We need a camera quadcopter for the toy shelf, for kids from about ten who have never flown one. It should hold its height by itself, send live forward-looking video to a phone, and show nose from tail at a glance, with lamps for dusk. I'd like a spy-mission look, with some make-believe radar gear on top. Plan on 100,000 a year.

It has to fly for 6 minutes on one 3.7 V lithium cell, because that's what our charger takes. A child swaps the cell without tools, and nothing in that job should need more than 10 N. It must answer our existing 2.4 GHz remote at 50 m. Keep it inside 450 mm square and 170 mm high, everything fitted, and under 180 g ready to fly. It will take off from lawns, so leave 40 mm free under the body. Beginners drift into walls, and the blades mustn't be what touches first. It should survive a 1 m drop onto grass, and the radar gear should take a 5 N sideways knock. Parts that break most should be replaceable with a small screwdriver.

The maker is a toy moulder. Their moulds open straight, with no sliding cores, and the biggest part they can take is 300 mm square. Assembly is by hand at benches with screwdrivers and small presses. They don't weld plastic, and I don't want people flipping the body back and forth on the line.

**Design reasoning**

**Lift from one small cell**

Six minutes on one cell settles most of this craft, so I start with power. I aim at 140 g flying mass. A first tally of the pieces comes to about 161 g, an estimate until they are weighed, so I size the lift for the heavier figure: 0.161 × 9.81 / 4 = 0.39 N a rotor in hover.

The simplest drive is a propeller of about 65 mm straight on a small coreless motor. For a given lift, the ideal power falls as the diameter grows, so a 144 mm propeller needs 65/144, or 45%, of that power. I take the large propeller and accept a gear stage. Going right up to the 450 mm span would allow a radius of about 97 mm on the same rotor centres. Torque at equal lift grows with the radius, from an estimated 6.8 mN m to 6.8 × 97/72 = 9.2 mN m, which is more than the drive below can hold. It would need a larger gear and pod. I stay at 72 mm.

The motor is an 8520 brushed type, bought in two hands. It gives about 1.0 mN m continuously and 1.5 mN m at full throttle. A 9-tooth pinion and a 72-tooth gear make 8:1, and at 92% efficiency the rotor gets 7.3 mN m continuously and 11 mN m at peak. Hover at 4,300 rpm takes 6.8 mN m, so the margin on the motor's continuous torque is only 7%. The motor's socket and cap are therefore slotted. Full throttle on a fresh cell is 5,500 rpm, which lifts (5,500/4,300)² = 1.6 times the weight. At 3.5 V it is 4,800 rpm, and only 1.25 times.

Each rotor runs on a steel shaft in two 2 × 5 × 2.5 mm ball bearings, 14.5 mm apart between centres. At its 1.8 mm knurled section, 11 mN m makes 16 × 11 / (π × 1.8³) = 10 MPa, so torque alone calls for no hardening of the cold-headed steel. But each newton of a side knock on the blades, 20 mm above the upper bearing, adds 20 × 32 / (π × 1.98³) = 26 MPa. The knock in a crash must be worked out before the steel is settled. The lift pulls the gear's nose up against the lower bearing's inner ring. The knurl holds the gear, and a clip backs it. Bearings, motor and gear centres all sit in one acetal carrier, because acetal takes up hardly any water and the 12.2 mm centres must stay put. The pinion is nylon, so that two unlike plastics run together.

**A 400 mm craft from a 300 mm mould**

A frame in one piece with its guards would be 400 mm square, too big for the press. Separate arms plugged into a hub would fit, but they add four joints that carry both load and wires. Without guards, an X body with its rotor axes 150 mm from the middle is about 246 mm square, so hub and arms can be moulded together. I split it at one level seam into two shells, which makes each arm a closed box with its wires inside.

The shells are polypropylene, 0.75 mm thick to save mass. From the middle, over the canopy and down to a pod's rim, is about 180 mm, a flow ratio of 180/0.75 = 240. Easy-flowing PP can fill that; I don't trust ABS to. The upper shell is fed from inside at its middle, so the arms fill alike and no scar shows. Sixteen 1.4 mm screws close the shells from below.

Guards, legs and propellers are separate PP mouldings, because they break first. A guard plugs into the pod's end and takes two screws, which also hold the drive carrier. Its ears differ in length, so it seats only one way up. The rail runs at least 17 mm outside the blade tips. Against a flat wall square to the craft, it touches about 22 mm before a blade would.

Each leg has a tenon 6 mm deep, narrower at its outer end so that it can't go in backwards, and one 1.7 mm screw. It is an open channel, which a straight mould can core. If the craft stops in 20 mm after a 1 m drop, it sees 1,000/20 = 50 g, or 79 N, and 20 N a leg. Halfway up the leg that is 20 × 19 = 380 N mm on two 0.8 mm walls 9 mm deep. Their modulus is 2 × 0.8 × 9²/6 = 22 mm³, so the stress is 17 MPa. Landing on one leg would make it four times as much, beyond PP's yield.

The radar gear is an empty disc, 44 mm across, on a stalk. Moulded in one with the canopy, it would be an undercut. So the disc is two halves on a separate sleeve, and one screw from inside the canopy pulls disc and stalk down together. It stands behind the middle, clear of the rotors. The front propellers are yellow and the rear ones black, which shows the pilot the nose.

**Cell, boards and wires**

The cell is a 650 mAh pouch, 25 × 45.5 × 8 mm, in a bay inside the belly with 1.5 mm of height for swelling. A nylon door with a sprung latch closes the tail end. The cell has a pull tab and a keyed plug. In a 50 g stop it pushes on the door with 0.018 × 9.81 × 50 = 9 N.

Hover draws about 21 W, or 5.7 A, and full throttle about 11.4 A. The cell's 25C rating allows 16 A, and the plug 9 A with peaks of 15 A. The slide switch carries 0.5 A, so it feeds only logic and camera. With it off, the motors' transistors are held off too. The controller cuts all motors when one draws over 4 A for 50 ms, as a blocked one would.

The flight board hangs in four silicone grommets on posts of the bay's lid. I put its resonance at about 300 Hz, still to be measured. That lies between the blade beat (2 × 4,300/60 = 143 Hz, up to 183 Hz) and the motors' 570 to 730 Hz. For height hold, a pressure sensor sits under open-cell foam, out of the draught.

Motor and lamp wires run inside the arms, gripped in a slot between two ribs. The camera has its own case under the belly, looking forward, with a lens module and a Wi-Fi board. Its lead loops outside to a keyed socket on the left, so the camera comes off with two screws and a plug.

**One turn on the bench**

Lenses, lamps, switch, camera socket, door, cell, lid, flight board and battery socket go into the lower shell from above. The drives come as finished units: carrier, bearings, spacer, shaft, gear, clip and motor. Caps follow, then the upper shell with stalk and disc on it. The body is turned over once for the shell and carrier screws, legs and camera, then set on its legs for guards and propellers. The cell's plug goes in after the camera, while the body is still upside down. Guards, legs and propellers change from outside. A motor means taking off all propellers and guards and opening sixteen shell screws. Brushed motors wear, so their life must be measured; if they fail as often as propellers, the pods need a way in from outside.

**Against the brief**

- Span 450 mm: met, 400 mm over the guards.
- Height 170 mm: met, 147 mm to the top of the disc.
- Mass 180 g: 161 g by the tally, but up to 161 + 11 = 172 g with closed rings and stronger legs. That is only 4% under the limit on an estimate, so it stays open until the craft is weighed.
- Flight of 6 minutes: 5.7 A × 0.1 h = 0.57 Ah of 0.65 Ah. Only 12% is left, and 3% with the full 11 g of rings and legs. A cell that has aged by more falls short, so it needs more capacity or the craft less mass; then to be tested on aged cells.
- 40 mm under the body: met, 51 mm under the camera.
- Blades off the wall: met for a flat wall. The rails cover only the outer quarter of each rotor, so a post or a hand can still reach a blade from the side. Each guard must become a closed ring round its rotor, high enough to keep a child's fingers off the blades from the side; that height has to be worked out.
- 1 m drop: missed on one leg, by the sum above; otherwise to be tested. One-leg landings, falls onto the disc and the leg sockets in the thin shell are the weak places. Leg and socket must be strengthened until one leg alone carries 0.172 × 9.81 × 50 = 84 N below PP's yield, the added mass included. A drop onto one leg must then confirm it, as a stiffer leg may stop the craft in less than 20 mm.
- 5 N on the disc: the stalk sees under 2 MPa, but its socket in the canopy is thin; to be tested.
- Cell swap without tools: met. The 10 N limit is to be tested on the plug and the latch. The buyer must still tell us the charger's plug and current, which the cell has to match.
- 50 m radio reach, height hold and video: to be tested. The board's radio must speak the existing remote's protocol, which I have yet to ask for.
- Nose from tail, and lamps: met by day, by the yellow front propellers. Each arm has a lamp, but the four are alike, so in the dark they don't tell nose from tail. The front lamps must shine white and the rear ones red, with resistors to suit.
- Repairs with a small screwdriver: met for guards, legs and propellers.
- Moulds: met for size, as the shells are 246 mm square. Straight opening is missed by the upper shell: the top walls of the eye-shaped grooves beside its nose overhang the pull by about 0.2 mm. They must be laid back before the mould is cut.
- Assembly: met, with screws, snaps, presses and sticky foam. The body is turned over once and back.
- 100,000 a year: not shown. At 52 screws a craft, that is 5.2 million driven by hand, so bench time and mould cavities must be worked out.

I'm least easy about the lift of only 1.25 times the weight on a tired cell and the small heat margin of the motors. Both stay open: if either proves too small in flight, the craft must lose mass or get stronger motors.

**Open rotors, weak legs, lamps all alike, grooves that catch**

The model that follows doesn't have the rings, stronger legs, two lamp colours and laid-back groove walls yet, and all four hold up its release. Rings and legs may add only 0.07 × 161 = 11 g before hover takes all of the motors' continuous torque. The present rail, 150 mm long and 3 mm square, would add 4 × (572 − 150) × 9 × 0.0009 = 14 g if it ran right round at a radius of 91 mm, so the rings must sit closer to the blades and be thinner. With the full 11 g, hover power grows faster than the weight: six minutes take 0.57 × 1.07 × √1.07 = 0.63 Ah, which leaves 3% of the cell, and the lift at 3.5 V falls to 1.25/1.07 = 1.17 times the weight. Mass and torque are both estimates, so the motors' heat must be measured in hover with the new rings and legs on.

design.py (build123d, millimetres) builds the pieces and their assembly, and ends with product, the parts list, where each made piece names the folder of its shop programs. Its other words: bodies: what moves as one, the first standing still; joins: how the copies of a body hold; joints: a tree, each at 0 in the pose drawn; after: joints that move first; holds_by: the pair that keeps a setting, or hand, or load; stops: copies that meet at the end of a range; couples: gears, screws, belts and cables; cables: drawn only; order: each copy with the way it comes from, and how far; show: about six seconds of the product at work; comes_out: pulls right out; limbs: a latch, tab or flap that bends as part of its piece; yearly: how many are made in a year; spec: the ratings, loads, sizes and flows of such a product; drives: what moves each axis; balances: it walks, flies, swims or balances. Part 1 of 3:

FILE: design.py
"""Toy camera quadcopter: four geared brushed rotors on a two-shell X body, with guards, legs and a Wi-Fi camera."""
import math
from copy import deepcopy
from functools import cache

from build123d import *


# The nose points to -y. Heights count from the floor. Along an arm, x is the distance from the middle of the craft;
# the pieces of a pod have x = 0 on their rotor's axis.
REACH = 150
ARMS = {"front left": -45, "front right": -135, "rear right": 135, "rear left": 45}
BLADE_ANGLES = (5, 95, 18, 130)
SPINS = (-1, 1, -1, 1)  # -1: clockwise from above
SEAM, DRAFT = 96, 1.5
WALL, SKIN, PLATE, LID = 0.75, 0.8, 0.9, 1  # shells and camera; legs, stalk and caps; seats and floors; the lid and its ribs
LIP, LIP_HEIGHT, LIP_PLAY = 0.7, 1, 0.1  # the lower shell's lip, which stands inside the upper shell's rim

# Thread-forming screws: (diameter, length), and for each diameter the pilot, clearance hole, boss and well for the head
HEAVY_SCREW, LONG_SCREW, SHELL_SCREW, SHORT_SCREW = (1.7, 8), (1.4, 8), (1.4, 6), (1.4, 5)
PILOT_17, CLEAR_17, BOSS_17 = 1.35, 1.9, 3.6
PILOT_14, CLEAR_14, BOSS_14, WELL_14 = 1.1, 1.6, 3.2, 3.0

# Canopy: y, half width at the seam, top of the rim band, shoulder x z, fin crest x z, valley x z, spine z
CANOPY = [(-60, 23, 96.6, 19, 97, 11.5, 97.4, 8.5, 96.9, 97.1),
          (-52, 23, 97.7, 18.5, 102.5, 11, 104, 8.5, 102.2, 102.7),
          (-43, 23, 97.7, 19.5, 107, 12.5, 109.5, 9, 107.2, 108),
          (-30, 25, 97.7, 20.7, 111.5, 15.3, 114.7, 12, 112.8, 114),
          (-17, 32, 97.7, 21.2, 115, 17.2, 119, 14.6, 116.8, 118.2),
          (0, 38.2, 97.7, 21.5, 118.5, 17, 122.6, 14.4, 119.2, 120.8),
          (15, 37.8, 97.7, 21, 120.3, 15.5, 124.3, 11.2, 119, 120.2),
          (30, 34, 97.7, 20, 121, 14.2, 124.8, 7.8, 117, 117.8),
          (46, 23.2, 97.7, 18.5, 119.8, 13.3, 122.8, 6.3, 112.5, 113),
          (63, 17.5, 97.7, 15.5, 115.8, 11.8, 118.6, 6, 105, 105.3)]
CANOPY_BULGES = (0, 0.02, 0.08, 0)
NOSE_Y, NOSE_R, TAIL_Y, TAIL_R = -59.2, 40, 61, 50
CHEEK_X, CHEEK_BAND, CHEEK_LEAN, CHEEK_WALL, CHIN_BAND, CHIN_LEAN = 47.6, 2.2, 34, 1.6, 1.2, 48
EYE = [(12.5, 10), (17.3, 1.6), (30.2, 2), (25.3, 6.4), (15, 11)]  # across the cheek, and up its slope
EYE_GROOVE, EYE_DEPTH = 1.3, 0.6
# Belly, at the canopy's stations: knee z, half width of the flat bottom, keel z
BELLY_Z, STERN_Y, STERN_Z = 74, 37, 86.3
BELLY = [(95.3, 9, 94.6), (94, 9, 88), (93, 10, 83), (92, 13, 77), (92, 17, BELLY_Z), (92, 17.5, BELLY_Z), (92, 17.5, BELLY_Z),
         (92, 17.5, BELLY_Z), (92.7, 16, BELLY_Z), (92.7, 12, BELLY_Z)]
KEEL_Z, POD_TOP = 88.5, 110
# Arm: x, half width, top of the rim band, half width of the ridge, ridge z, knee z, half width of the keel, keel z
ARM = [(27.5, 25.3, 98, 0.4, 112, 93.6, 4, 80),
       (35, 21.3, 98, 0.4, 111.5, 92.7, 4, 81),
       (45, 16.9, 98, 0.4, 110.8, 92, 4, 82.5),
       (56, 13.7, 98, 0.4, 109.8, 92, 4, 83.6),
       (68, 11.6, 98.2, 0.4, 108.6, 91.4, 4, 85.3),
       (84, 10.3, 98.4, 0.4, 107.4, 90.8, 4.5, KEEL_Z),
       (97, 10, 98.4, 0.4, 107, 90.8, 4.5, KEEL_Z),
       (110, 10.2, 98.4, 0.5, 107.4, 90.8, 4.5, KEEL_Z),
       (120, 11, 98.6, 1.7, 108.8, 90.8, 4.5, KEEL_Z),
       (130, 13.2, 100.3, 6, 110.5, 92.6, 5, KEEL_Z),
       (140, 15.9, 101.3, 9.6, 110.8, 94.2, 6, 90),
       (REACH, 17, 101.5, 10.8, 110.8, 94.4, 7, 91)]
CROWN_X, CROWN_LENGTH, CROWN_WIDTH = -2, 14.8, 13.2  # the horseshoe on top of a pod
CUP_Z, CUP_R, CUP_TAIL_X, CUP_TAIL_R, CUP_EDGE = 84.3, 15.4, -16.5, 8.8, 2.5
PAD_X, PAD_LENGTH, PAD_WIDTH, PAD_Z, SOCKET_Z = 53, 24, 12.6, 81, 87
POD_BOSSES, ROOT_BOSS = [(122.6, 8.6), (122.6, -8.6)], (57, 9.6)  # the root's screw is on the side toward the waist
BODY_BOSSES = [(33.5, 4), (-33.5, 4), (0, -31), (0, 55.9)]  # at the waist
SEAT_Z, SPIGOT, SPIGOT_PLAY, BOSS_TOP = 93.3, 0.8, 0.4, 99.9
RIB_X, RIB, WIRE_SLOT, VENT_X, VENT_D = 86, 0.85, 1.7, 122.5, 1.5
SPRUE_D = 2.2  # the stump inside the upper shell
GUARD_HOLES = [(7.7, 6.1), (7.7, -6.1)]
TONGUE_Z, TONGUE_TOP, TONGUE_WIDTH, GUARD_SEAT_Z = 96.2, 99.4, 22.4, 100.4
TONGUE_PLAY, EAR_R, EAR_REACH, EAR_RAMP = 0.15, 2.3, (0, 3), (1.4, 0.6)  # one ear is the longer, so a guard seats only one way up

# Drive: 8520 coreless motor, one spur stage of 9 and 72 teeth, two MR52 bearings
MODULE, PINION_TEETH, GEAR_TEETH, PINION_SHIFT, GEAR_SHIFT, BACKLASH, CENTRES = 0.3, 9, 72, 0.35, -0.2, 0.07, 12.2
MOTOR_D, MOTOR_LENGTH, SPINDLE_D, SPINDLE_LENGTH = 8.5, 20, 1.0, 5.2
PINION_Z, PINION_WIDTH, PINION_BORE = 87.2, 3.5, 0.95
GEAR_Z, GEAR_WIDTH, GEAR_RIM_R, GEAR_SPOKES = 87.9, 2.1, 9.5, 6
GEAR_HUB_D, GEAR_HUB_Z, GEAR_GRIP = 4.8, 87, 0.02  # the hub is stretched by 1.1%, to about 25 MPa
BEARING_BORE, BEARING_D, BEARING_WIDTH, END_PLAY = 2, 5, 2.5, 0.2  # the end play is set with a feeler as the gear is pressed on
INNER_RING_D, OUTER_RING_BORE, ABUTMENT_D = 3, 4.1, 2.7  # the abutment is the largest that an MR52ZZ takes
CLIP_GROOVE, CLIP_D, CLIP_THICKNESS, CLIP_MOUTH, PILOT_D = 1.2, 3.2, 0.3, 1.01, 1.45  # DIN 6799 1.2, on the shaft's end, which leads the gear on
CLIP_ROOM = 0.2  # between the gear and the clip that backs it, so that the groove stays clear wherever the feeler sets the gear
CLIP_Z = GEAR_HUB_Z - CLIP_ROOM - CLIP_THICKNESS
CRUSH, CRUSH_RIBS, CRUSH_WIDTH = 0.1, 6, 1.2  # the seats of motor and bearings are this much too wide, and between their ribs as much too narrow
DECK_Z, DECK_TOP, SOCKET_TOP, TUBE_TOP, TUBE_D, TUBE_BORE, MOTOR_GRIP = 91, 92.2, 99.5, 108, 6.8, 4.3, 6
TIP_X, TAIL_X, TAIL_PIN_D = 14.1, -20.9, 1.6  # the carrier's screw, and the pin that locates its tail
SHAFT_Z, SHAFT_D, KNURL_D, HEAD_Z, HEAD_TOP, HEAD_FLATS, HEAD_THREAD, HEAD_TAP = 85.8, 1.98, 1.8, 116, 121.5, 3, 1.6, 4
HEAD_GRIP = 0.04  # the propeller is pushed onto the hexagon
SPACER_D = 4.4
CAP_D, CAP_TOP, CAP_SLOTS, CAP_FLANGE, NECK_WIDTH, NECK_TOP, STEP_X, STEP_TOP = 13, 114.6, 9, 1.0, 7, 113, -3.3, 114

# Propeller: sections are x, fall of the trailing edge, thickness
PROP_R, HUB_TOP, HUB_D, HUB_RING_D, HUB_RING_Z, HUB_SEAT_Z = 72, 130, 5.4, 8, 127.2, 124
HUB_GROOVE, COLLAR_R, COLLAR = (5.4, 6.6, 0.5), 8.5, 0.25  # the groove on the hub: inside, outside, depth; the thicker root of a blade
HUB_GATE, HUB_GATE_D = (0, 2.85), 1.3
LEADING_Y, ROOT_X, ROOT_Y, TIP_Y = -4, 14, 13.7, 6.4
BLADE = [(0, 4, 1.4), (7, 8.5, 1.3), (ROOT_X, 10.3, 1.15), (30, 8, 1.0), (50, 5.3, 0.9), (PROP_R + 2, 3.1, 0.85)]

# Guard: a strut's middle line (distance from the rotor, z), and half of the rail in plan
STRUT_PATH, STRUT_BEND, STRUT_ANGLES = [(13, 97.8), (19, 97.8), (76.5, 106), (91, 126.6)], 13, (-30, 0, 30)
STRUT_WIDTH, STRUT_HEIGHT, RAIL_Z, RAIL_HEIGHT = 2.9, 3.3, 127, 3
RAIL_OUTER = [(92.3, 0), (93.8, 28.8), (81.5, 45.7), (82.6, 46.6), (77.8, 53.6), (67.4, 65.2)]
RAIL_INNER = [(65.7, 63.7), (77.2, 46.3), (89.2, 28.6), (89.2, 26), (90.6, 25.4), (89.4, 0)]

# Leg, along the arm: its back (z, x) and its open inner edge (x, z)
LEG_BACK = [(2, 110.3), (15.5, 105.1), (32.5, 96.7), (49, 87.3), (63, 78.2), (75.4, 68.8), (PAD_Z, 63.6)]
LEG_EDGE = [(43.5, PAD_Z), (44.3, 74.5), (47.3, 68.6), (53, 64.7), (62.3, 60), (71.4, 53), (80.7, 42), (90, 27.5), (97, 14), (100.6, 6.5)]
LEG_NOSE, LEG_FLARE, LEG_PANEL = 3.4, 0.085, (17, 73)
FOOT_X, FOOT_R, FOOT_HEIGHT = 106.3, 8.6, 6.3
LEG_ROOF, LEG_RIBS, LEG_DIMPLE_Z = 1.6, (61.5, 72), 34
TENON_LENGTH, TENON_WIDTHS, TENON_PLAY, LEG_SCREW_X = 17, (7.4, 5.8), 0.14, 48.5  # narrower outboard, so a leg fits only one way round

# Stalk and disc
DISC_Y, DISC_R, DISC_BOTTOM, DISC_SEAM, DISC_TOP = 44.5, 22, 137, 140.6, 146.6
DISC_SCREWS, DISC_SEAT_Z = [(12, 0), (-12, 0)], 138.4
STALK_Y, STALK_Z, STALK_TOP, COLLAR_Z = 42, 110, 133, 129
STALK = [(STALK_Z, 27.8, 50.4, 6.7), (118, 30.4, 50, 6.52), (126, 34.5, 49.5, 6.35), (COLLAR_Z, 35.1, 49.4, 6.29), (STALK_TOP, 35.3, 49.3, 6.2)]  # z, front y, rear y, width
COLLAR_LENGTH, COLLAR_WIDTH, STALK_BAND = 18, 10.4, (3.8, 0.3)
STALK_FOOT, STALK_FLOOR = 105.5, 2  # the bottom of the stalk's socket, and its thickness under the screw

# Camera
LENS_Z, LENS_Y, CAMERA_R, CAMERA_FRONT, CAMERA_REAR, BARREL_R = 62.3, -18.4, 11.5, -14.4, 30, 6.4
CAMERA_POSTS, CAMERA_LUGS, WIFI_THICKNESS = [(0, 3), (0, 23)], [(14.8, 20.5), (-14.8, 20.5)], 0.8
WIFI_FRONT, WIFI_REAR, WIFI_WIDTH = -5.8, 26.2, 20.2
LENS_D, SENSOR_SIDE, SENSOR_Y, SENSOR_DEPTH = 6, 8, -13, 3.6
FLEX_WIDTH, CAMERA_TABS = 6, [(9.4, -7.3), (-9.4, -7.3), (0, 28.2)]  # the sensor's flat cable; the tabs that align the halves
LEAD_X, LEAD_Y, LEAD_Z, LEAD_PITCH, LEAD_GRIP = 8.4, 12, 1.2, 2.8, 0.7  # the camera's lead leaves its case by a slit that pinches its cores of 0.8

# Battery bay, door and electrics
BATTERY = (25, 45.5, 8)  # an 802540 cell with its protection board at the rear end
BAY_WIDTH, BAY_HEIGHT, BAY_FRONT, MOUTH_FLARE = 26.4, 9.5, -15.5, 1.2  # the cell may swell by a sixth
BAY_FLOOR, BAY_RAILS_Z, LID_Z = BELLY_Z + PLATE, STERN_Z - BAY_HEIGHT, STERN_Z + WALL
LID_FRONT, LID_BAR_Y, LID_REAR, HATCH_REAR = -19.5, 8, 53, 52.4
BATTERY_REAR = BAY_FRONT + 0.5 + BATTERY[1]
PULL_TAB = (-8, 4.6)  # its middle and its width
HINGE_Y, HINGE_Z, HINGE_D, HINGE_PLAY, PEG_LENGTH = 32, BAY_FLOOR + 0.95, 1.8, 0.2, 1.5
DOOR_TOP, DOOR_SHOULDER, DOOR_LEAN = LID_Z - 0.3, 7, 0.15  # the lead and the pull tab pass over the door's shoulders
LATCH_WIDTH, LATCH_ROOT, LATCH_TIP, LATCH_BEND = 10, 1.25, 0.95, 8  # the arm tapers, which spreads its strain of 1.1%
FINGER_TAB = (20, 1.8)  # the tab's end, behind and above the hinge
CATCH_Y, CATCH_PLAY, BARB = 47.5, 0.15, 1.6  # play takes 0.5 of the barb
POWER_PLUG, POWER_PITCH, POWER_SEAT_Z, POWER_GRIP = (10, 44.5), 2.5, LID_Z + 0.6, 9
BOARD_SIZE, BOARD_PITCH, BOARD_THICKNESS = (38, 40), (32, 34), 0.8
DAMPER_D, DAMPER_COLLAR, DAMPER_HEIGHT, DAMPER_SQUEEZE, POST_D, WASHER_D = 4.2, (5.4, 0.6), 6.4, 0.6, 2.8, 4.5
POST_TOP = LID_Z + LID + DAMPER_HEIGHT - DAMPER_SQUEEZE
BOARD_Z = (LID_Z + LID + POST_TOP - BOARD_THICKNESS) / 2
BOARD_TOP = BOARD_Z + BOARD_THICKNESS
BAROMETER, FOAM_D, FOAM_HEIGHT, RING_BORE, RING_HEIGHT = (-9.2, -0.6), 9.6, 3, 3.6, 1.5
MOTOR_SOCKET, LAMP_SOCKET, SWITCH_SOCKET, CAMERA_SOCKET, POWER_PADS, AERIAL = (16.1, 9.7), (16.3, 2.7), (-6, -17.2), (5, -17.2), (2.3, 17), (-9.5, 17.6)
MOTOR_PITCH, PLUG_PITCH, LAMP_PADS = 2.5, 1.25, (9.6, 1.4)
SWITCH_AT, JACK_AT, BLISTER_Z, SWITCH_TRAVEL = (-23, -4), (23, -4), 76.5, 2
SWITCH_SIZE, SWITCH_PITCH, JACK_SIZE, POWER_SOCKET_SIZE = (3.7, 8.6, 3.6), 2.5, (7, 3.2, 4.4), (6, 3.6, 5.5)
FLANGE, SOCKET_NOSE, JACK_GRIP = 0.7, 1.3, 3  # a socket's nose stands out under its panel
EAR_SLIT, SNAP_PLAY, PLUG_KEY = 0.2, 0.15, (0.8, 0.4)  # the slits beside a socket's ears, the ears' room under the panel, and the plug's keyway
LID_SCREWS = [(0, BAY_FRONT - 2), *[(SWITCH_AT[0], SWITCH_AT[1] + way * 7.7) for way in (-1, 1)]]
STERN_SCREWS, STERN_BOSS_TOP = [(17.2, 42), (-17.2, 42)], LID_Z + 4.3
LAMP_X, LAMP_WINDOW, LAMP_BOARD, LAMP_PINS, LAMP_Z = 101, (10.4, 4), (22, 5.6, 0.8), 14, 91.7
LAMP_HOLE, LAMP_GRIP = 1.5, 0.06  # the lens is pressed into its window, and the board onto the lens's pins

BOTTOM = (Align.CENTER, Align.CENTER, Align.MIN)


class Post(BasePartObject):
    """A round boss, pin or cored hole from the height root to the height tip, where it is d across."""

    def __init__(self, d, root, tip, draft=0.5, mode=Mode.ADD):
        plane, length = Plane((0, 0, root), (1, 0, 0), (0, 0, tip - root)), abs(tip - root)
        wide = d / 2 + length * math.tan(math.radians(draft))
        super().__init__(Solid.make_cone(wide, d / 2, length, plane) if draft else Solid.make_cylinder(d / 2, length, plane), mode=mode)


class Pad(BasePartObject):
    """A rib, block or pocket from the height root to the height tip, where it measures length x width, with corners of radius r."""

    def __init__(self, length, width, root, tip, r=0.0, draft=0.5, mode=Mode.ADD):
        more = abs(tip - root) * math.tan(math.radians(draft))
        with BuildPart() as pad:
            with BuildSketch(Plane((0, 0, root), (1, 0, 0), (0, 0, tip - root))):
                RectangleRounded(length + 2 * more, width + 2 * more, r + more) if r else Rectangle(length + 2 * more, width + 2 * more)
            extrude(amount=abs(tip - root), taper=draft)
        super().__init__(pad.part, mode=mode)


def slope(degrees):
    return math.tan(math.radians(degrees))


def blended(rows, count):
    """Rows at even steps of their first column, on curves that pass through the given ones and never overshoot them."""
    rates = [[(v - u) / (b[0] - a[0]) for u, v in zip(a, b)] for a, b in zip(rows, rows[1:])]
    slopes = [rates[0], *([2 * p * q / (p + q) if p * q > 0 else 0 for p, q in zip(a, b)] for a, b in zip(rates, rates[1:])), rates[-1]]
    out = []
    for i in range(count):
        s = rows[0][0] + (rows[-1][0] - rows[0][0]) * i / (count - 1)
        k = max(j for j in range(len(rows) - 1) if j == 0 or rows[j][0] <= s)
        h = rows[k + 1][0] - rows[k][0]
        t = (s - rows[k][0]) / h
        out.append([(1 + 2 * t) * (1 - t) ** 2 * a + t * (1 - t) ** 2 * h * p + t * t * (3 - 2 * t) * b + t * t * (t - 1) * h * q
                    for a, b, p, q in zip(rows[k], rows[k + 1], slopes[k], slopes[k + 1])])
    return out


def half_sections(rows, bulges, inset, side, count):
    """Half sections of a shell, from past the seam to the middle line, as (station, points): corners and the middles of the
    faces between them in turn, moved in by inset. A row is: station, half width at the seam, corners x z ..., z on the middle line."""
    rows, lines = blended(rows, count), []
    for _, width, *rest in rows:
        corners = [Vector(x, z) for x, z in zip(rest[:-1:2], rest[1::2])]
        rim = Vector(width, SEAM)
        corners.insert(0, rim + (rim - corners[0]) * (3 / abs(corners[0].Y - SEAM)))
        line = []
        for a, b, bulge in zip(corners, corners[1:], bulges):
            line += [a, (a + b) / 2 + Vector(b.Y - a.Y, a.X - b.X) * (bulge * side)]
        lines.append([*line, corners[-1], Vector(0, rest[-1]), Vector(-corners[-1].X, corners[-1].Y)])
    out = []
    for i, line in enumerate(lines):
        before, after = max(i - 1, 0), min(i + 1, count - 1)

        def inward(k, a, b):
            way = (line[b] - line[a]).normalized()
            normal = Vector(-way.Y, way.X) * side
            drift = (lines[after][k] - lines[before][k]).dot(normal) / (rows[after][0] - rows[before][0])
            return normal, normal * (inset * math.hypot(1, drift))

        points = [line[0] + inward(0, 0, 1)[1]]
        for k in range(1, len(line) - 1):
            if k % 2:
                points.append(line[k] + inward(k, k - 1, k + 1)[1])
            else:
                (m, p), (n, q) = inward(k, k - 1, k), inward(k, k, k + 2 if k == len(line) - 3 else k + 1)
                points.append(line[k] + (p + q) / (1 + m.dot(n)))
        out.append((rows[i][0], [(p.X, p.Y) for p in points]))
    return out


def outline(points, bulges):
    """A closed wire through corners and middles; faces without a bulge are straight."""
    edges = [Edge.make_spline(points[2 * k:2 * k + 3], parameters=[0, 0.5, 1]) if bulge else Edge.make_line(points[2 * k], points[2 * k + 2])
             for k, bulge in enumerate(bulges)]
    return Wire([*edges, Edge.make_line(points[-1], points[0])])


def lofted(sections, bulges, crown, along):
    """The solid through half sections and their mirror images, along "x" or "y"."""
    wires = []
    for s, half in sections:
        both = half + [(-x, z) for x, z in half[-2::-1]]
        wires.append(outline([Vector(s, x, z) if along == "x" else Vector(x, s, z) for x, z in both], (*bulges, crown, *bulges[::-1])))
    return Solid.make_loft(wires)


def arm_with_pod(rows, bulges, inset, side):
    """An arm up to its rotor's axis, and its last section turned about that axis."""
    sections = half_sections(rows, bulges, inset, side, 18)
    half = sections[-1][1]
    end = [*half[:-1], half[-1], (0, half[-2][1]), (0, half[0][1]), (0, half[0][1])]
    pod = Solid.revolve(Face(outline([Vector(REACH, -x, z) for x, z in end], (*bulges, 0, 0))), 180, Axis((REACH, 0, 0), (0, 0, 1)))
    return lofted(sections, bulges, 0, "x"), pod


def cheek_plane():
    """The sloping facet beside the nose, in the left front arm's frame; its x runs away from the nose."""
    lean = math.radians(CHEEK_LEAN)
    return Plane((CHEEK_X - CHEEK_BAND * slope(DRAFT), 0, SEAM + CHEEK_BAND), (0, 1, 0), (math.cos(lean), 0, math.sin(lean)))


def end_cuts(inset, side):
    """What is trimmed off the centre body: the two cheeks, and the arcs of nose and tail."""
    band, lean, deep, rise = (CHEEK_BAND, CHEEK_LEAN, inset * CHEEK_WALL, 15) if side > 0 else (CHIN_BAND, CHIN_LEAN, inset, 23)
    knee = CHEEK_X - band * slope(DRAFT) - deep
    knee_z = SEAM + side * (band - deep * slope(lean / 2))
    with BuildPart() as cheek:
        with BuildSketch(Plane.XZ):
            Polygon((knee + 8 * slope(DRAFT), knee_z - side * 8), (knee, knee_z), (knee - rise * slope(lean), knee_z + side * rise),
                    (70, knee_z + side * rise), (70, knee_z - side * 8), align=None)
        extrude(amount=45, both=True)
    cuts = [Rot(0, 0, ARMS[arm]) * cheek.part for arm in ("front left", "front right")]
    for y, radius in ((NOSE_Y, NOSE_R), (TAIL_Y, TAIL_R)):
        way = math.copysign(1, y)
        with BuildPart() as end:
            with Locations((0, y, SEAM)):
                Box(60, 20, 64)
            with Locations((0, y - way * radius)):
                Post(2 * (radius - inset - 34 * slope(DRAFT)), SEAM - side * 34, SEAM + side * 34, DRAFT, mode=Mode.SUBTRACT)
        cuts.append(end.part)
    return cuts


def on_arms():
    return PolarLocations(0, 4, 45)


def in_pod(points):
    return Locations(*[(REACH + x, y) for x, y in points])


@cache
def upper_arm(inset):
    rows = [(x, w, w - (band - SEAM) * slope(DRAFT), band, ridge, top, top) for x, w, band, ridge, top, *_ in ARM]
    if inset:  # the ridge is too narrow to be followed inside
        rows = [(x, w, bx, bz, max(ridge, 1), top - max(1 - ridge, 0), top - max(1 - ridge, 0)) for x, w, bx, bz, ridge, top, _ in rows]
    with BuildPart() as arm:
        add(arm_with_pod(rows, (0, 0.035), inset, 1))
        with BuildPart() as crown:
            for z, less in ((SEAM + 6, inset - 0.4), (POD_TOP + 2, inset + 0.1)):
                with BuildSketch(Plane.XY.offset(z)):
                    with Locations((REACH, 0)):
                        Ellipse(CROWN_LENGTH - less, CROWN_WIDTH - less)
            loft()
            split(bisect_by=Plane((REACH + CROWN_X + inset, 0, POD_TOP), z_dir=(1, 0, -slope(8))))
        split(bisect_by=Plane.XY.offset(POD_TOP - inset), keep=Keep.BOTTOM)
    return arm.part


@cache
def canopy(inset):
    rows = [(y, w, w - (band - SEAM) * slope(DRAFT), band, *rest) for y, w, band, *rest in CANOPY]
    with BuildPart() as body:
        add(lofted(half_sections(rows, CANOPY_BULGES, inset, 1, 18), CANOPY_BULGES, 1, "y"))
        add(end_cuts(inset, 1), mode=Mode.SUBTRACT)
        with BuildSketch(Plane.XY.offset(STALK_FOOT - inset)):  # the stalk's keyed socket
            add(stalk_section(STALK[0], -0.03 - inset))
        extrude(amount=16, taper=-0.5, mode=Mode.SUBTRACT)
    return body.part


@cache
def upper_body(inset):
    """The upper shell's outside, or with an inset what lies that deep in its wall; it runs on past the seam."""
    with BuildPart() as body:
        add(canopy(inset))
        with on_arms():
            add(upper_arm(inset))
    return body.part


@cache
def lower_arm(inset):
    rows = [(x, w, w - (SEAM - knee) * slope(18), knee, keel, low, low) for x, w, *_, knee, keel, low in ARM]
    with BuildPart() as arm:
        add(arm_with_pod(rows, (0, 0.03), inset, -1))
        with BuildPart():  # the cup that holds the gear
            for z in (SEAM - 1, CUP_Z + inset):
                less = inset + (SEAM - 1 - z) * slope(4)
                with BuildSketch(Plane((REACH, 0, z))):
                    add(teardrop(CUP_R - less, CUP_TAIL_X, CUP_TAIL_R - less))
            loft()
            fillet(edges().group_by(Axis.Z)[0], CUP_EDGE - inset)
        with Locations((PAD_X, 0)):  # the leg's pad
            Pad(PAD_LENGTH - 2 * inset, PAD_WIDTH - 2 * inset, SEAT_Z - 1, PAD_Z + 1.5 * inset, 5 - inset, 2)
        with Locations((REACH + TIP_X, 0)):  # the column at the pod's tip
            Post(BOSS_14 + 2.1 - 1.9 * inset, SEAM - 0.6, DECK_Z - WALL + inset if inset else CUP_Z + 1)
            if not inset:
                Post(BOSS_14 + 2.7, SEAM - 0.8, DECK_Z + 0.5)
    return arm.part


@cache
def belly(inset):
    rows = [(y, w, w - (SEAM - knee) * slope(18), knee, flat, low, low) for (y, w, *_), (knee, flat, low) in zip(CANOPY, BELLY)]
    with BuildPart() as body:
        add(lofted(half_sections(rows, (0, 0.03), inset, -1, 18), (0, 0.03), 0, "y"))
        add(end_cuts(inset, -1), mode=Mode.SUBTRACT)
        with BuildSketch(Plane.YZ):
            Polygon((STERN_Y - 0.4 - inset, BELLY_Z - 5), (STERN_Y + 1 - inset, STERN_Z + inset), (LID_REAR + 1 - inset / 3, STERN_Z + inset),
                    (TAIL_Y + 3, SEAT_Z + 1.2 * inset), (TAIL_Y + 3, BELLY_Z - 5), align=None)
        extrude(amount=40, both=True, mode=Mode.SUBTRACT)
        with Locations(SWITCH_AT, JACK_AT):  # blisters for the switch and the camera's socket
            Pad(7.6 - 2 * inset, 13 - 2 * inset, SEAT_Z - 3, BLISTER_Z + inset, 2 - inset, 3)
    return body.part


@cache
def lower_body(inset):
    """The lower shell's outside, or with an inset what lies that deep in its wall; it runs on past the seam."""
    with BuildPart() as body:
        add(belly(inset))
        with on_arms():
            add(lower_arm(inset))
    return body.part


def teardrop(radius, tail_x, tail_radius):
    sine = (radius - tail_radius) / -tail_x
    cosine = math.sqrt(1 - sine * sine)
    big, small = (-radius * sine, radius * cosine), (tail_x - tail_radius * sine, tail_radius * cosine)
    with BuildSketch() as sketch:
        with BuildLine():
            ThreePointArc(big, (radius, 0), (big[0], -big[1]))
            Line((big[0], -big[1]), (small[0], -small[1]))
            ThreePointArc((small[0], -small[1]), (tail_x - tail_radius, 0), small)
            Line(small, big)
        make_face()
    return sketch.sketch


def keyhole(more):
    """The motor cap's outline, grown by more."""
    with BuildSketch() as sketch:
        with Locations((-CENTRES, 0)):
            Circle(CAP_D / 2 + more)
        SlotCenterPoint((-CENTRES / 2, 0), (0, 0), NECK_WIDTH + 2 * more)
    return sketch.sketch


def stalk_section(row, inset, band=False):
    """With band, all but a strip down the front is set back."""
    _, front, rear, width = row
    back = STALK_BAND[1] if band else 0
    with BuildSketch() as sketch:
        with Locations((0, (front + back + rear) / 2)):
            RectangleRounded(width - 2 * inset, rear - front - back - 2 * inset, max(1 - inset, 0.3))
        if band and not inset:
            with Locations((0, front + 1)):
                Rectangle(STALK_BAND[0], 2)
    return sketch.sketch


def tenon(more, root, tip):
    """A leg's tenon, grown by more, from the height root to the height tip."""
    with BuildPart() as part:
        with BuildSketch(Plane((PAD_X, 0, tip))) as plan:
            end, (wide, narrow) = TENON_LENGTH / 2 + more, (width / 2 + more for width in TENON_WIDTHS)
            Polygon((-end, -wide), (end, -narrow), (end, narrow), (-end, wide), align=None)
            fillet(plan.vertices(), 1.8 + more)
        extrude(amount=root - tip, taper=-0.5)
    return part.part


def eye_groove():
    """The V-groove round the left eye."""
    with BuildPart() as groove:
        with BuildSketch(cheek_plane().offset(0.2)):
            Polygon(*[(-across, up) for across, up in EYE[::-1]], align=None)
        extrude(amount=-EYE_DEPTH - 0.2, taper=38)
        with BuildSketch(cheek_plane().offset(-EYE_DEPTH - 0.1)):
            Polygon(*[(-across, up) for across, up in EYE[::-1]], align=None)
            offset(amount=-EYE_GROOVE + 0.4, kind=Kind.INTERSECTION)
        extrude(amount=EYE_DEPTH + 0.4, taper=38, mode=Mode.SUBTRACT)
    return Rot(0, 0, ARMS["front left"]) * groove.part


def guard_slot():
    with BuildPart() as slot:
        with Locations((REACH + 14, 0)):
            Pad(12, TONGUE_WIDTH + 0.3, SEAM - 1, TONGUE_TOP + 0.2, draft=3)
    return slot.part


def at_roots(part):
    """What lies at the root of an arm, on all four, each toward the waist."""
    return [Rot(0, 0, angle) * (part if angle % 180 == 135 else part.mirror(Plane.XZ)) for angle in ARMS.values()]


def upper_boss(x, y, tie, foot):
    """A boss for a shell screw, and the rib, tie thick and down to the height foot, that joins it to the arm's side."""
    with BuildPart() as boss:
        with Locations((x, y)):
            Post(BOSS_14, POD_TOP + 10, SEAM - SPIGOT)
            chamfer(edges().sort_by(Axis.Z)[0], 0.3)
            with Locations((0, math.copysign(2.5, y))):
                Pad(tie, 4, POD_TOP + 10, foot)
    return boss.part


def make_upper_shell():
    with BuildPart() as fittings:  # what one arm has inside
        add([upper_boss(x, y, BOSS_14 - 0.6, SEAM) for x, y in POD_BOSSES])
        with in_pod(GUARD_HOLES):
            Post(WELL_14 + 1.6, POD_TOP, TONGUE_TOP + TONGUE_PLAY)
        with Locations((RIB_X, 0)):  # a rib, with two legs that stand behind the lip
            Pad(RIB, 24, POD_TOP, SEAM + 5)
            with GridLocations(0, 14.6, 1, 2):
                Pad(RIB - 0.15, 2, POD_TOP, SEAM)
        with Locations((LAMP_X, 0)), GridLocations(LAMP_PINS, 0, 2, 1):  # posts that back the lens's pins
            Post(1.7, POD_TOP, SEAM - SPIGOT)
        with BuildPart(mode=Mode.INTERSECT):
            add(upper_arm(WALL / 2))
            with Locations((LAMP_X, 0, KEEL_Z)):
                Box(LAMP_BOARD[0], 6, 8, align=BOTTOM)
    with BuildPart() as holes:
        with in_pod(GUARD_HOLES):
            Post(WELL_14, POD_TOP + 1, GUARD_SEAT_Z)
            Post(CLEAR_14, POD_TOP, TONGUE_TOP - 1, 0)
        with Locations((VENT_X, 0)):
            Post(VENT_D, POD_TOP + 1, POD_TOP - 4, 0)
        with BuildSketch(Plane((REACH, 0, POD_TOP - WALL - 0.3))):
            add(keyhole(0.2))
        extrude(amount=2)
    with BuildPart() as root:
        add(upper_boss(*ROOT_BOSS, RIB, SEAM + LIP_HEIGHT + 0.3))
        add(upper_arm(WALL / 2), mode=Mode.INTERSECT)
    with BuildPart() as bosses:
        with Locations(*BODY_BOSSES):
            Post(BOSS_14, POD_TOP + 10, SEAM - SPIGOT)
        chamfer(edges().group_by(Axis.Z)[0], 0.3)
        add(canopy(WALL / 2), mode=Mode.INTERSECT)
    with BuildPart() as shell:
        add(upper_body(0))
        split(bisect_by=Plane.XY.offset(SEAM))
        add(upper_body(WALL), mode=Mode.SUBTRACT)
        with on_arms():
            add(guard_slot(), mode=Mode.SUBTRACT)
            add(fittings.part)
            add(holes.part, mode=Mode.SUBTRACT)
        add([*at_roots(root.part), *bosses.solids()])
        add([eye_groove(), eye_groove().mirror(Plane.YZ)], mode=Mode.SUBTRACT)
        with Locations((0, STALK_Y)):  # the pad under the stalk's screw
            Post(6, STALK_FOOT - WALL / 2, STALK_FOOT - STALK_FLOOR, 10)
            Post(CLEAR_17, STALK_FOOT + 1, STALK_FOOT - STALK_FLOOR - 1, 0, mode=Mode.SUBTRACT)
        with Locations(*SHELL_HOLES):
            Post(PILOT_14, SEAM - 2, BOSS_TOP, 0, mode=Mode.SUBTRACT)
        spine_z = next(row[-1] for row in CANOPY if row[0] == 0)
        Post(SPRUE_D, spine_z - WALL / 2, SEAM - SPIGOT)  # the sprue stands inside, equally far from all four pods, and is clipped here
    return deepcopy(shell.part)


def screw_well():
    """A well for a shell screw's head, its clearance hole, and the recess that leads in the upper shell's boss."""
    with BuildPart() as well:
        Post(WELL_14 + 0.1, BELLY_Z, SEAT_Z)
        Post(CLEAR_14, SEAT_Z - 1, SEAM, 0)
        Post(BOSS_14 + SPIGOT_PLAY, SEAM + LIP_HEIGHT + 1, SEAM - SPIGOT, 8)
    return well.part


def bay_room():
    """The battery's room, which flares at its mouth and runs out at the stern."""
    side, flare = BAY_WIDTH / 2, BAY_WIDTH / 2 + MOUTH_FLARE
    half = [(side, BAY_FRONT), (side, HINGE_Y + 1.6), (flare, STERN_Y + 1.2), (flare, HATCH_REAR)]
    with BuildPart() as room:
        with BuildSketch(Plane.XY.offset(BAY_FLOOR)):
            Polygon(*half, *[(-x, y) for x, y in half[::-1]], align=None)
        extrude(amount=LID_Z + 2 - BAY_FLOOR, taper=-0.5)
    return room.part


def flanks(rows, inset, round_end):
    """The plan of an arm or of the canopy at the seam, less inset; it runs along x."""
    rows = blended([row[:2] for row in rows], 18)
    left = [(x, w - inset * math.hypot(1, (b[1] - a[1]) / (b[0] - a[0]))) for (x, w), a, b in zip(rows, [rows[0], *rows], [*rows[1:], rows[-1]])]
    right = [(x, -w) for x, w in left]
    with BuildSketch() as plan:
        with BuildLine():
            Spline(*right)
            ThreePointArc(right[-1], (sum(left[-1]), 0), left[-1]) if round_end else Line(right[-1], left[-1])
            Spline(*left[::-1])
            Line(left[0], right[0])
        make_face()
    return plan.sketch


def rim(inset):
    """The plan of the room inside the upper shell's rim, less inset."""
    with BuildSketch() as plan:
        add(Rot(0, 0, 90) * flanks(CANOPY, WALL + inset, False))
        with PolarLocations(CHEEK_X - WALL * CHEEK_WALL - inset + 15, 2, ARMS["front right"], 180):
            Rectangle(30, 90, mode=Mode.SUBTRACT)
        for y, radius in ((NOSE_Y, NOSE_R), (TAIL_Y, TAIL_R)):
            with BuildSketch(mode=Mode.SUBTRACT):
                with Locations((0, y)):
                    Rectangle(60, 20)
                with Locations((0, y - math.copysign(radius, y))):
                    Circle(radius - WALL - inset, mode=Mode.SUBTRACT)
        with on_arms():
            add(flanks(ARM, WALL + inset, True))
    return plan.sketch


def within_rim(low, high):
    """A solid between two plans of the rim, each given as (z, inset)."""
    return Solid.make_loft([Pos(0, 0, z) * rim(inset).face().outer_wire() for z, inset in (low, high)], ruled=True)


def outside_lip():
    """What is cut away over the seam, so that the lip is left; the lip leans in to lead the upper shell on."""
    with BuildPart() as outside:
        with Locations((0, 0, SEAM)):
            Box(4 * REACH, 4 * REACH, LIP_HEIGHT + 0.1, align=BOTTOM)
        add(within_rim((SEAM - 0.2, LIP_PLAY / 2), (SEAM + LIP_HEIGHT + 0.2, 3 * LIP_PLAY)), mode=Mode.SUBTRACT)
    return outside.part


def make_lower_shell():
    well_d = WELL_14 + 0.1 + 2 * WALL
    with BuildPart() as fittings:  # what one arm has inside
        with Locations(*POD_BOSSES):
            Post(well_d, PAD_Z, SEAM)
        add(tenon(TENON_PLAY / 2 + PLATE, PAD_Z, SOCKET_Z + PLATE))  # the leg's socket, with its ribs and its boss
        with Locations((PAD_X, 0)):
            with GridLocations(10, 0, 2, 1):
                Pad(RIB, 24, PAD_Z, SOCKET_Z + 0.5)
            Pad(PAD_LENGTH + 4, RIB, PAD_Z, SOCKET_Z - 0.5)
        with Locations((LEG_SCREW_X, 0)):
            Post(BOSS_17, SOCKET_Z, SOCKET_Z + HEAVY_SCREW[1] - 0.3)
        with Locations((REACH + TAIL_X, 0)):
            Post(BOSS_14 - 0.4, CUP_Z, DECK_Z)
            Post(TAIL_PIN_D - 0.3, DECK_TOP, DECK_TOP + 0.6, 14)
            Post(TAIL_PIN_D, DECK_Z, DECK_TOP, 0)
        with Locations((REACH + TIP_X, 0)):
            Post(WELL_14 + 1.9, CUP_Z, DECK_Z + 1)
        with Locations((REACH + TAIL_X - 2.5, 0)):
            Pad(4, RIB, CUP_Z, KEEL_Z + 1.5)
        with Locations((RIB_X, 0)), GridLocations(0, 10 + WIRE_SLOT, 1, 2):  # the slot between two ribs grips the wires
            Pad(RIB, 10, PAD_Z, SEAM - 0.5)
        add(lower_arm(WALL / 2), mode=Mode.INTERSECT)
    with BuildPart() as holes:
        add(tenon(TENON_PLAY / 2, PAD_Z - 1, SOCKET_Z))
        with Locations((LEG_SCREW_X, 0)):
            Post(PILOT_17, PAD_Z, SOCKET_Z + HEAVY_SCREW[1] - 1, 0)
        with Locations((REACH + TIP_X, 0)):
            Post(WELL_14, CUP_Z - 1, DECK_Z - WALL)
            Post(CLEAR_14, CUP_Z, DECK_Z + 1, 0)
            Post(BOSS_14 + 0.15, SEAM + 2, DECK_Z, 2)  # the seat of the carrier's boss
            with Locations((-2, 0)):
                Pad(3, RIB + 0.5, SEAM, DECK_Z)
        with Locations((REACH + 14, 0, SEAM)):  # the lip stops at the guard's slot and at the pod's bosses
            Box(14, TONGUE_WIDTH + 1, 2, align=BOTTOM)
        with Locations((POD_BOSSES[0][0], 0, SEAM)):
            Box(well_d + 0.4, 30, 2, align=BOTTOM)
        with Locations((LAMP_X, 0)):
            Pad(LAMP_WINDOW[0] - LAMP_GRIP, LAMP_WINDOW[1] - LAMP_GRIP, KEEL_Z + 2, KEEL_Z - 1, 1.5, 0)
    with BuildPart() as root:
        with Locations(ROOT_BOSS):
            Post(well_d, PAD_Z, SEAM)
        add(lower_arm(WALL / 2), mode=Mode.INTERSECT)
    with BuildPart() as bay:
        with Locations((0, (BAY_FRONT + STERN_Y) / 2)):
            Pad(BAY_WIDTH + 1.7, STERN_Y + 1.7 - BAY_FRONT, BELLY_Z, LID_Z)
        with Locations((0, (HINGE_Y + STERN_Y - 0.8) / 2)):  # round the door's pegs
            Pad(BAY_WIDTH + 2 * PEG_LENGTH + 2, STERN_Y - HINGE_Y + 2.8, BELLY_Z, LID_Z)
        with Locations(*LID_SCREWS):
            Post(BOSS_14, BELLY_Z, LID_Z)
        with Locations(*STERN_SCREWS):
            Post(BOSS_14 - 0.2, STERN_Z, STERN_BOSS_TOP)
        with Locations(*BODY_BOSSES):
            Post(well_d, BELLY_Z, SEAM)
        with Locations(*CAMERA_LUGS):
            Post(BOSS_14 + 0.2, BELLY_Z, BELLY_Z + 5.6)
        with Locations(SWITCH_AT):  # the switch's nest
            Pad(SWITCH_SIZE[0] + 2.6, SWITCH_SIZE[1] + 3.2, BLISTER_Z, BLISTER_Z + 2 * WALL + 1, 1)
            Pad(SWITCH_SIZE[0] + 0.2, SWITCH_SIZE[1] + 0.2, SEAM, BLISTER_Z + WALL, mode=Mode.SUBTRACT)
        add(belly(WALL / 2), mode=Mode.INTERSECT)
    with BuildPart() as room:
        add(lower_body(WALL))
        add(within_rim((BELLY_Z, LIP_PLAY + LIP + 0.3), (SEAM + 2, LIP_PLAY + LIP)), mode=Mode.INTERSECT)
    with BuildPart() as shell:
        add(lower_body(0))
        split(bisect_by=Plane.XY.offset(SEAM + LIP_HEIGHT), keep=Keep.BOTTOM)
        add(room.part, mode=Mode.SUBTRACT)
        add(outside_lip(), mode=Mode.SUBTRACT)
        with on_arms():
            add(fittings.part)
            add(holes.part, mode=Mode.SUBTRACT)
        add([*at_roots(root.part), *bay.solids()])
        add(bay_room(), mode=Mode.SUBTRACT)
        with BuildPart():  # rails under the battery, with ramps at the mouth
            with BuildSketch(Plane.YZ):
                foot, end = BAY_FLOOR - 0.4, HINGE_Y - HINGE_D
                Polygon((BAY_FRONT - 0.4, foot), (end, foot), (end - 0.05, HINGE_Z), (end - 4, BAY_RAILS_Z), (BAY_FRONT - 0.4, BAY_RAILS_Z), align=None)
            extrude(amount=BAY_WIDTH / 2, both=True)
            with GridLocations(14, 0, 2, 1):
                Pad(RIB, 80, BELLY_Z, BAY_RAILS_Z + 1, mode=Mode.INTERSECT)
        with BuildPart(mode=Mode.SUBTRACT):
            with Locations(*SHELL_HOLES):
                add(screw_well())
            with Locations(*LID_SCREWS):
                Post(PILOT_14, LID_Z + 1, LID_Z - 4.7, 0)
            with Locations(*CAMERA_LUGS):
                Post(PILOT_14, BELLY_Z - 1, BELLY_Z + 4.7, 0)
            with Locations(*STERN_SCREWS):
                Post(PILOT_14, STERN_BOSS_TOP + 1, STERN_Z - 1, 0)
            with Locations((0, HINGE_Y)):  # slots for the door's pegs
                Pad(BAY_WIDTH + 2 * PEG_LENGTH + 0.3, HINGE_D + HINGE_PLAY, LID_Z + 1, BAY_FLOOR)
            with Locations(SWITCH_AT):
                Pad(2, 2 + SWITCH_TRAVEL, BLISTER_Z + 2, BLISTER_Z - 1, draft=0)
            with Locations(JACK_AT):
                Pad(JACK_SIZE[1] + 0.2, JACK_SIZE[0] + 0.2, BLISTER_Z + 2, BLISTER_Z - 1, draft=0)
    return deepcopy(shell.part)


def crush_ribs(d):
    """The ribs in the seat of a bought part that is d across."""
    with BuildSketch() as ribs:
        with PolarLocations(d / 2, CRUSH_RIBS):
            Rectangle(1, CRUSH_WIDTH)
        Circle(d / 2 + 0.3, mode=Mode.INTERSECT)
        Circle((d - CRUSH) / 2, mode=Mode.SUBTRACT)
    return ribs.sketch


def make_drive_carrier():
    with BuildPart() as carrier:
        with BuildSketch(Plane.XY.offset(DECK_Z)):
            with Locations((TAIL_X, 0)):
                Circle(BOSS_14 / 2 + 0.3)
            with Locations(((TAIL_X - 1) / 2, 0)):
                Rectangle(-TAIL_X - 1, 2.8)
        extrude(amount=DECK_TOP - DECK_Z)
        Post(TUBE_D, DECK_Z, TUBE_TOP, 0.7)
        with Locations((-CENTRES, 0)):
            Post(MOTOR_D + 1.9, DECK_Z, SOCKET_TOP, 0.7)
        with Locations((-CENTRES / 2 + 1, 0)):
            Pad(5.5, RIB, DECK_Z, SOCKET_TOP - 1, draft=0.7)
        for x, y in [*GUARD_HOLES, (TIP_X, 0)]:  # a rib from the tube to each screw
            with Locations(Location((x / 2, y / 2, 0), math.degrees(math.atan2(y, x)))):
                Pad(math.hypot(x, y), RIB, DECK_Z, TONGUE_Z - 1.6, draft=0.7)
        (x, y), (long_x, long_y) = GUARD_HOLES  # the guard's two ears stop against these, with their holes over the bosses
        stop = math.hypot(x, y) - EAR_R - 0.02
        with Locations(Location((0, 0, 0), math.degrees(math.atan2(y, x)))), Locations((stop / 2, 0)):
            Pad(stop - 0.05, RIB + 0.1, DECK_Z, TONGUE_TOP - 1, draft=0.7)
        with Locations((long_x - EAR_REACH[1] - EAR_R - 0.04 - RIB / 2, long_y / 2 - 1.5)):
            Pad(RIB, -long_y - 1.5, DECK_Z, TONGUE_TOP - 1, draft=0.7)
        with Locations(*GUARD_HOLES):
            Post(BOSS_14 - 0.2, DECK_Z, TONGUE_Z)
            Post(PILOT_14, DECK_Z, TONGUE_Z, 0, mode=Mode.SUBTRACT)
        with Locations((TIP_X, 0)):
            Post(BOSS_14 - 0.1, DECK_Z, TONGUE_Z - 0.6)
            Post(PILOT_14, DECK_Z, TONGUE_Z, 0, mode=Mode.SUBTRACT)
        with Locations((TAIL_X, 0)):
            Post(TAIL_PIN_D + 0.1, DECK_Z, DECK_TOP, 0, mode=Mode.SUBTRACT)
        with BuildSketch(Plane.XZ):  # the tube's bore, with a seat and a lead-in for each bearing
            seat = (BEARING_D + CRUSH) / 2
            Polygon((0, DECK_Z), (seat + 0.2, DECK_Z), (seat, DECK_Z + 0.3), (seat, DECK_Z + BEARING_WIDTH), (TUBE_BORE / 2, DECK_Z + BEARING_WIDTH),
                    (TUBE_BORE / 2 + 0.14, TUBE_TOP - BEARING_WIDTH), (seat, TUBE_TOP - BEARING_WIDTH), (seat, TUBE_TOP - 0.3), (seat + 0.2, TUBE_TOP), (0, TUBE_TOP), align=None)
        revolve(axis=Axis.Z, mode=Mode.SUBTRACT)
        for z in (DECK_Z + 0.4, TUBE_TOP - BEARING_WIDTH):
            extrude(Pos(0, 0, z) * crush_ribs(BEARING_D), BEARING_WIDTH - 0.4)
        with Locations((-CENTRES, 0)):  # the motor's socket, slotted so that it cools the can
            Post(MOTOR_D + CRUSH, SOCKET_TOP, DECK_TOP, 0.7, mode=Mode.SUBTRACT)
            Post(5, DECK_Z, DECK_TOP, 0, mode=Mode.SUBTRACT)
            Pad(2.4, MOTOR_D + 4, SOCKET_TOP + 1, DECK_TOP + 3, draft=3, mode=Mode.SUBTRACT)
            with Locations((0, 0, SOCKET_TOP - 0.4)):
                Cone(MOTOR_D / 2 + 0.1, MOTOR_D / 2 + 0.4, 0.4, align=BOTTOM, mode=Mode.SUBTRACT)
        extrude(Pos(-CENTRES, 0, DECK_TOP) * crush_ribs(MOTOR_D), MOTOR_GRIP)
    return carrier.part


def cap_slots():
    """The cooling slots round the cap's shoulder."""
    with BuildPart() as slots:
        with Locations((-CENTRES, 0)), PolarLocations(CAP_D / 2 - 0.4, CAP_SLOTS, 48, 264, endpoint=True):
            Pad(2, 1.2, CAP_TOP + 1, POD_TOP + 1, draft=1)
    return slots.part

def make_motor_cap():
    with BuildPart() as cap:
        with BuildSketch(Plane.XY.offset(TUBE_TOP)):  # the flange, caught under the upper shell
            add(keyhole(CAP_FLANGE))
        extrude(amount=POD_TOP - WALL - TUBE_TOP)
        Post(TUBE_D + 2.3, TUBE_TOP, TUBE_TOP - 1.5, 0)  # a collar that steadies the carrier's tube
        Post(TUBE_D + 0.2, TUBE_TOP - 1.5, TUBE_TOP, 3, mode=Mode.SUBTRACT)
        with BuildPart():
            with Locations((-CENTRES, 0)):
                Post(CAP_D - 0.2, TUBE_TOP, CAP_TOP, 1)
            fillet(edges().sort_by(Axis.Z)[-1], 1.2)
        with BuildPart():
            with Locations((-CENTRES / 2 + 1.75, 0)):
                Pad(CENTRES + NECK_WIDTH / 2 - 0.2, NECK_WIDTH - 0.2, TUBE_TOP, NECK_TOP, NECK_WIDTH / 2 - 0.2, 1)
            fillet(edges().group_by(Axis.Z)[-1], 0.6)
        with BuildPart():  # the step on the neck
            with Locations((STEP_X - 2.5, 0)):
                Pad(5, NECK_WIDTH - 1.8, NECK_TOP - 0.5, STEP_TOP, 0.6, 3)
            fillet(edges().group_by(Axis.Z)[-1], 0.3)
        with Locations((-CENTRES, 0)):
            Post(CAP_D - 0.2 - 2 * SKIN, TUBE_TOP, CAP_TOP - PLATE, 1, mode=Mode.SUBTRACT)
            Post(2.4, CAP_TOP - 0.5, DECK_TOP + MOTOR_LENGTH, 5)  # holds the motor down
            Post(6, CAP_TOP - 0.5, CAP_TOP + 0.25, 10)
            Post(2.6, CAP_TOP + 1, CAP_TOP - 0.05, 10, mode=Mode.SUBTRACT)
            for angle in (97.5, -97.5):  # two ribs between the slots centre the cap on the motor
                with PolarLocations(MOTOR_D / 2 + 0.85, 1, angle):
                    Pad(1.4, RIB, CAP_TOP - 0.7, TUBE_TOP + 0.5)
        with Locations((-CENTRES / 2 + 1.25, 0)):
            Pad(CENTRES + 2.3, NECK_WIDTH - 0.2 - 2 * SKIN, TUBE_TOP - 2, NECK_TOP - SKIN, NECK_WIDTH / 2 - 1.1, 1, mode=Mode.SUBTRACT)
        Post(SPACER_D + 0.6, TUBE_TOP, NECK_TOP, 0, mode=Mode.SUBTRACT)
        add(cap_slots(), mode=Mode.SUBTRACT)
    return cap.part


def gear_outline(teeth, shift, backlash):
    """Involute teeth of 20 degrees, the first on +x."""
    pitch, pressure = MODULE * teeth / 2, math.radians(20)
    base, tip, root = pitch * math.cos(pressure), pitch + MODULE * (1 + shift), pitch - MODULE * (1.25 - shift)
    involute = lambda angle: math.tan(angle) - angle
    thick = (MODULE * (math.pi / 2 + 2 * shift * math.tan(pressure)) - backlash) / (2 * pitch) + involute(pressure)
    half = lambda r: thick - involute(math.acos(min(base / r, 1)))
    start = max(base, root)
    with BuildSketch() as sketch:
        with BuildLine():
            for k in range(teeth):
                at = lambda r, way, k=k: (r * math.cos(2 * math.pi * k / teeth + way * half(r)), r * math.sin(2 * math.pi * k / teeth + way * half(r)))
                for way in (-1, 1):
                    ThreePointArc(*[at(r, way) for r in (start, (start + tip) / 2, tip)])
                    if start > root:
                        Line(at(root, way), at(start, way))
                Line(at(tip, -1), at(tip, 1))
                Line(at(root, 1), at(root, -1, k + 1))
        make_face()
    return sketch.sketch


def make_pinion():
    with BuildPart() as pinion:
        extrude(gear_outline(PINION_TEETH, PINION_SHIFT, 0), PINION_WIDTH)
        Post(PINION_BORE, 0, PINION_WIDTH, 0, mode=Mode.SUBTRACT)
    return pinion.part


def make_rotor_gear():
    low, nose, bore = GEAR_HUB_Z - GEAR_Z, DECK_Z - END_PLAY - GEAR_Z, (KNURL_D - GEAR_GRIP) / 2
    with BuildPart() as gear:
        extrude(gear_outline(GEAR_TEETH, GEAR_SHIFT, BACKLASH), GEAR_WIDTH)
        Post(2 * GEAR_RIM_R, 0, GEAR_WIDTH, 0, mode=Mode.SUBTRACT)
        with PolarLocations(GEAR_RIM_R / 2 + 0.9, GEAR_SPOKES):
            Pad(GEAR_RIM_R - 1.2, 1.1, 0.45, GEAR_WIDTH - 0.45, draft=0)
        with BuildSketch(Plane.XZ):  # the hub's nose bears on the inner ring alone
            hub, abutment = GEAR_HUB_D / 2, ABUTMENT_D / 2
            Polygon((bore, low), (hub - 0.05, low), (hub, GEAR_WIDTH / 2), (hub - 0.05, GEAR_WIDTH + 0.1), (abutment + 0.15, GEAR_WIDTH + 0.1), (abutment, nose),
                    (bore + 0.05, nose), (bore, nose - 0.3), align=None)
        revolve(axis=Axis.Z)
    return gear.part


def make_rotor_shaft():
    hub, shoulder, head, top = (z - SHAFT_Z for z in (GEAR_HUB_Z, DECK_Z - END_PLAY, HEAD_Z, HEAD_TOP))
    with BuildPart() as shaft:
        with BuildSketch(Plane.XZ):
            Polygon((0, 0), (PILOT_D / 2, 0), (PILOT_D / 2, hub + 0.1), (KNURL_D / 2, hub + 0.4), (KNURL_D / 2, shoulder), (SHAFT_D / 2, shoulder + 0.25), (SHAFT_D / 2, head),
                    (0, head), align=None)
            with Locations((CLIP_GROOVE / 2, CLIP_Z - SHAFT_Z - 0.02)):
                Rectangle(1, CLIP_THICKNESS + 0.04, align=Align.MIN, mode=Mode.SUBTRACT)
        revolve(axis=Axis.Z)
        with BuildSketch(Plane.XY.offset(head)):
            RegularPolygon(HEAD_FLATS / 2, 6, major_radius=False)
        extrude(amount=top - head)
        Post(HEAD_THREAD, top, top - HEAD_TAP, 0, mode=Mode.SUBTRACT)
        Post(HEAD_THREAD - 0.35, top, top - HEAD_TAP - 1, 0, mode=Mode.SUBTRACT)
    return shaft.part


def make_spacer():
    with BuildPart() as spacer:
        with BuildSketch(Plane.XZ):
            bore, length = BEARING_BORE / 2 + 0.02, HEAD_Z - TUBE_TOP
            Polygon((bore, 0), (ABUTMENT_D / 2, 0), (ABUTMENT_D / 2 + 0.1, 0.3), (SPACER_D / 2 - 0.07, 1), (SPACER_D / 2, length), (bore + 0.08, length), align=None)
        revolve(axis=Axis.Z)
    return spacer.part


def blade_sections():
    """For each station of a blade: x, and across the chord y, the height of the camber line and the thickness."""
    out = []
    for x, fall, thick in blended(BLADE, 12):
        chord = ROOT_Y + (TIP_Y - ROOT_Y) * (x - ROOT_X) / (PROP_R - ROOT_X) - LEADING_Y
        out.append((x, [(LEADING_Y + u * chord, HUB_TOP - 1.1 - fall * (0.9 * u * u + 0.1 * u), 0.75 + (thick - 0.75) * math.sin(math.pi * abs(u) ** 0.7))
                        for u in (-0.06, 0.1, 0.3, 0.5, 0.7, 0.88, 1.06)]))
    return out


def blade_skin(more, stations):
    """The blade from its root over so many stations, raised by more, before it is trimmed."""
    wires = []
    for x, points in blade_sections()[:stations]:
        steep = [math.hypot(1, (b[1] - a[1]) / (b[0] - a[0])) for a, b in zip([points[0], *points], [*points[1:], points[-1]])]
        top, under = ([Vector(x, y, z + k * (way * t / 2 + more)) for (y, z, t), k in zip(points, steep)] for way in (1, -1))
        wires.append(Wire([Edge.make_spline(top), Edge.make_line(top[-1], under[-1]), Edge.make_spline(under[::-1]), Edge.make_line(under[0], top[0])]))
    return Solid.make_loft(wires)


def blade():
    with BuildPart() as part:
        add(blade_skin(COLLAR, 4))
        Post(2 * COLLAR_R, HEAD_Z, HUB_TOP + 2, 1, mode=Mode.INTERSECT)
        add(blade_skin(0, None))
        with BuildSketch(Plane.XY.offset(HEAD_Z)) as plan:
            Polygon((0.6, LEADING_Y + 0.2), (PROP_R, LEADING_Y), (PROP_R, TIP_Y), (ROOT_X, ROOT_Y), (3, 2.2), (0.6, 2.2), align=None)
            fillet(plan.vertices().group_by(Axis.X)[-1], 2.8)
            fillet(plan.vertices().sort_by(Axis.Y)[-1], 1.2)
        extrude(amount=HUB_TOP + 2 - HEAD_Z, mode=Mode.INTERSECT)
    return part.part


@cache
def make_propeller_cw():
    with BuildPart() as propeller:
        Post(HUB_D, HUB_RING_Z, HEAD_Z + 0.1, 0.8)
        Post(HUB_RING_D, HUB_RING_Z, HUB_TOP, 0)
        fillet(edges().sort_by(Axis.Z)[-1], 0.4)
        with PolarLocations(0, 2):
            add(blade())
        Post(4, HUB_TOP + 1, HUB_SEAT_Z, 1, mode=Mode.SUBTRACT)
        Post(HEAD_THREAD + 0.2, HUB_TOP, HEAD_TOP, 0, mode=Mode.SUBTRACT)
        with BuildPart(mode=Mode.SUBTRACT):
            inside, outside, depth = HUB_GROOVE
            Post(outside, HUB_TOP + 1, HUB_TOP - depth, 5)
            Post(inside - 0.3, HUB_TOP - depth, HUB_TOP + 1, 5, mode=Mode.SUBTRACT)
            with Locations(HUB_GATE):  # the gate's land breaks the groove
                Post(HUB_GATE_D, HUB_TOP - depth, HUB_TOP + 1, 2, mode=Mode.SUBTRACT)
        with BuildSketch(Plane.XY.offset(HEAD_TOP)):  # the socket that grips the shaft's hexagon, and its lead-in
            RegularPolygon((HEAD_FLATS - HEAD_GRIP) / 2, 6, major_radius=False)
        extrude(amount=HEAD_Z - HEAD_TOP, mode=Mode.SUBTRACT)
        with BuildSketch(Plane.XY.offset(HEAD_Z + 0.8)):
            RegularPolygon((HEAD_FLATS - HEAD_GRIP) / 2, 6, major_radius=False)
        extrude(amount=-0.8, taper=-15, mode=Mode.SUBTRACT)
    return deepcopy(propeller.part)


def make_propeller_ccw():
    with BuildPart() as propeller:
        add(make_propeller_cw())
        mirror(about=Plane.XZ, mode=Mode.REPLACE)
    return propeller.part


def strut_line():
    with BuildLine(Plane.XZ) as line:
        FilletPolyline(*STRUT_PATH, radius=STRUT_BEND)
    return line.line
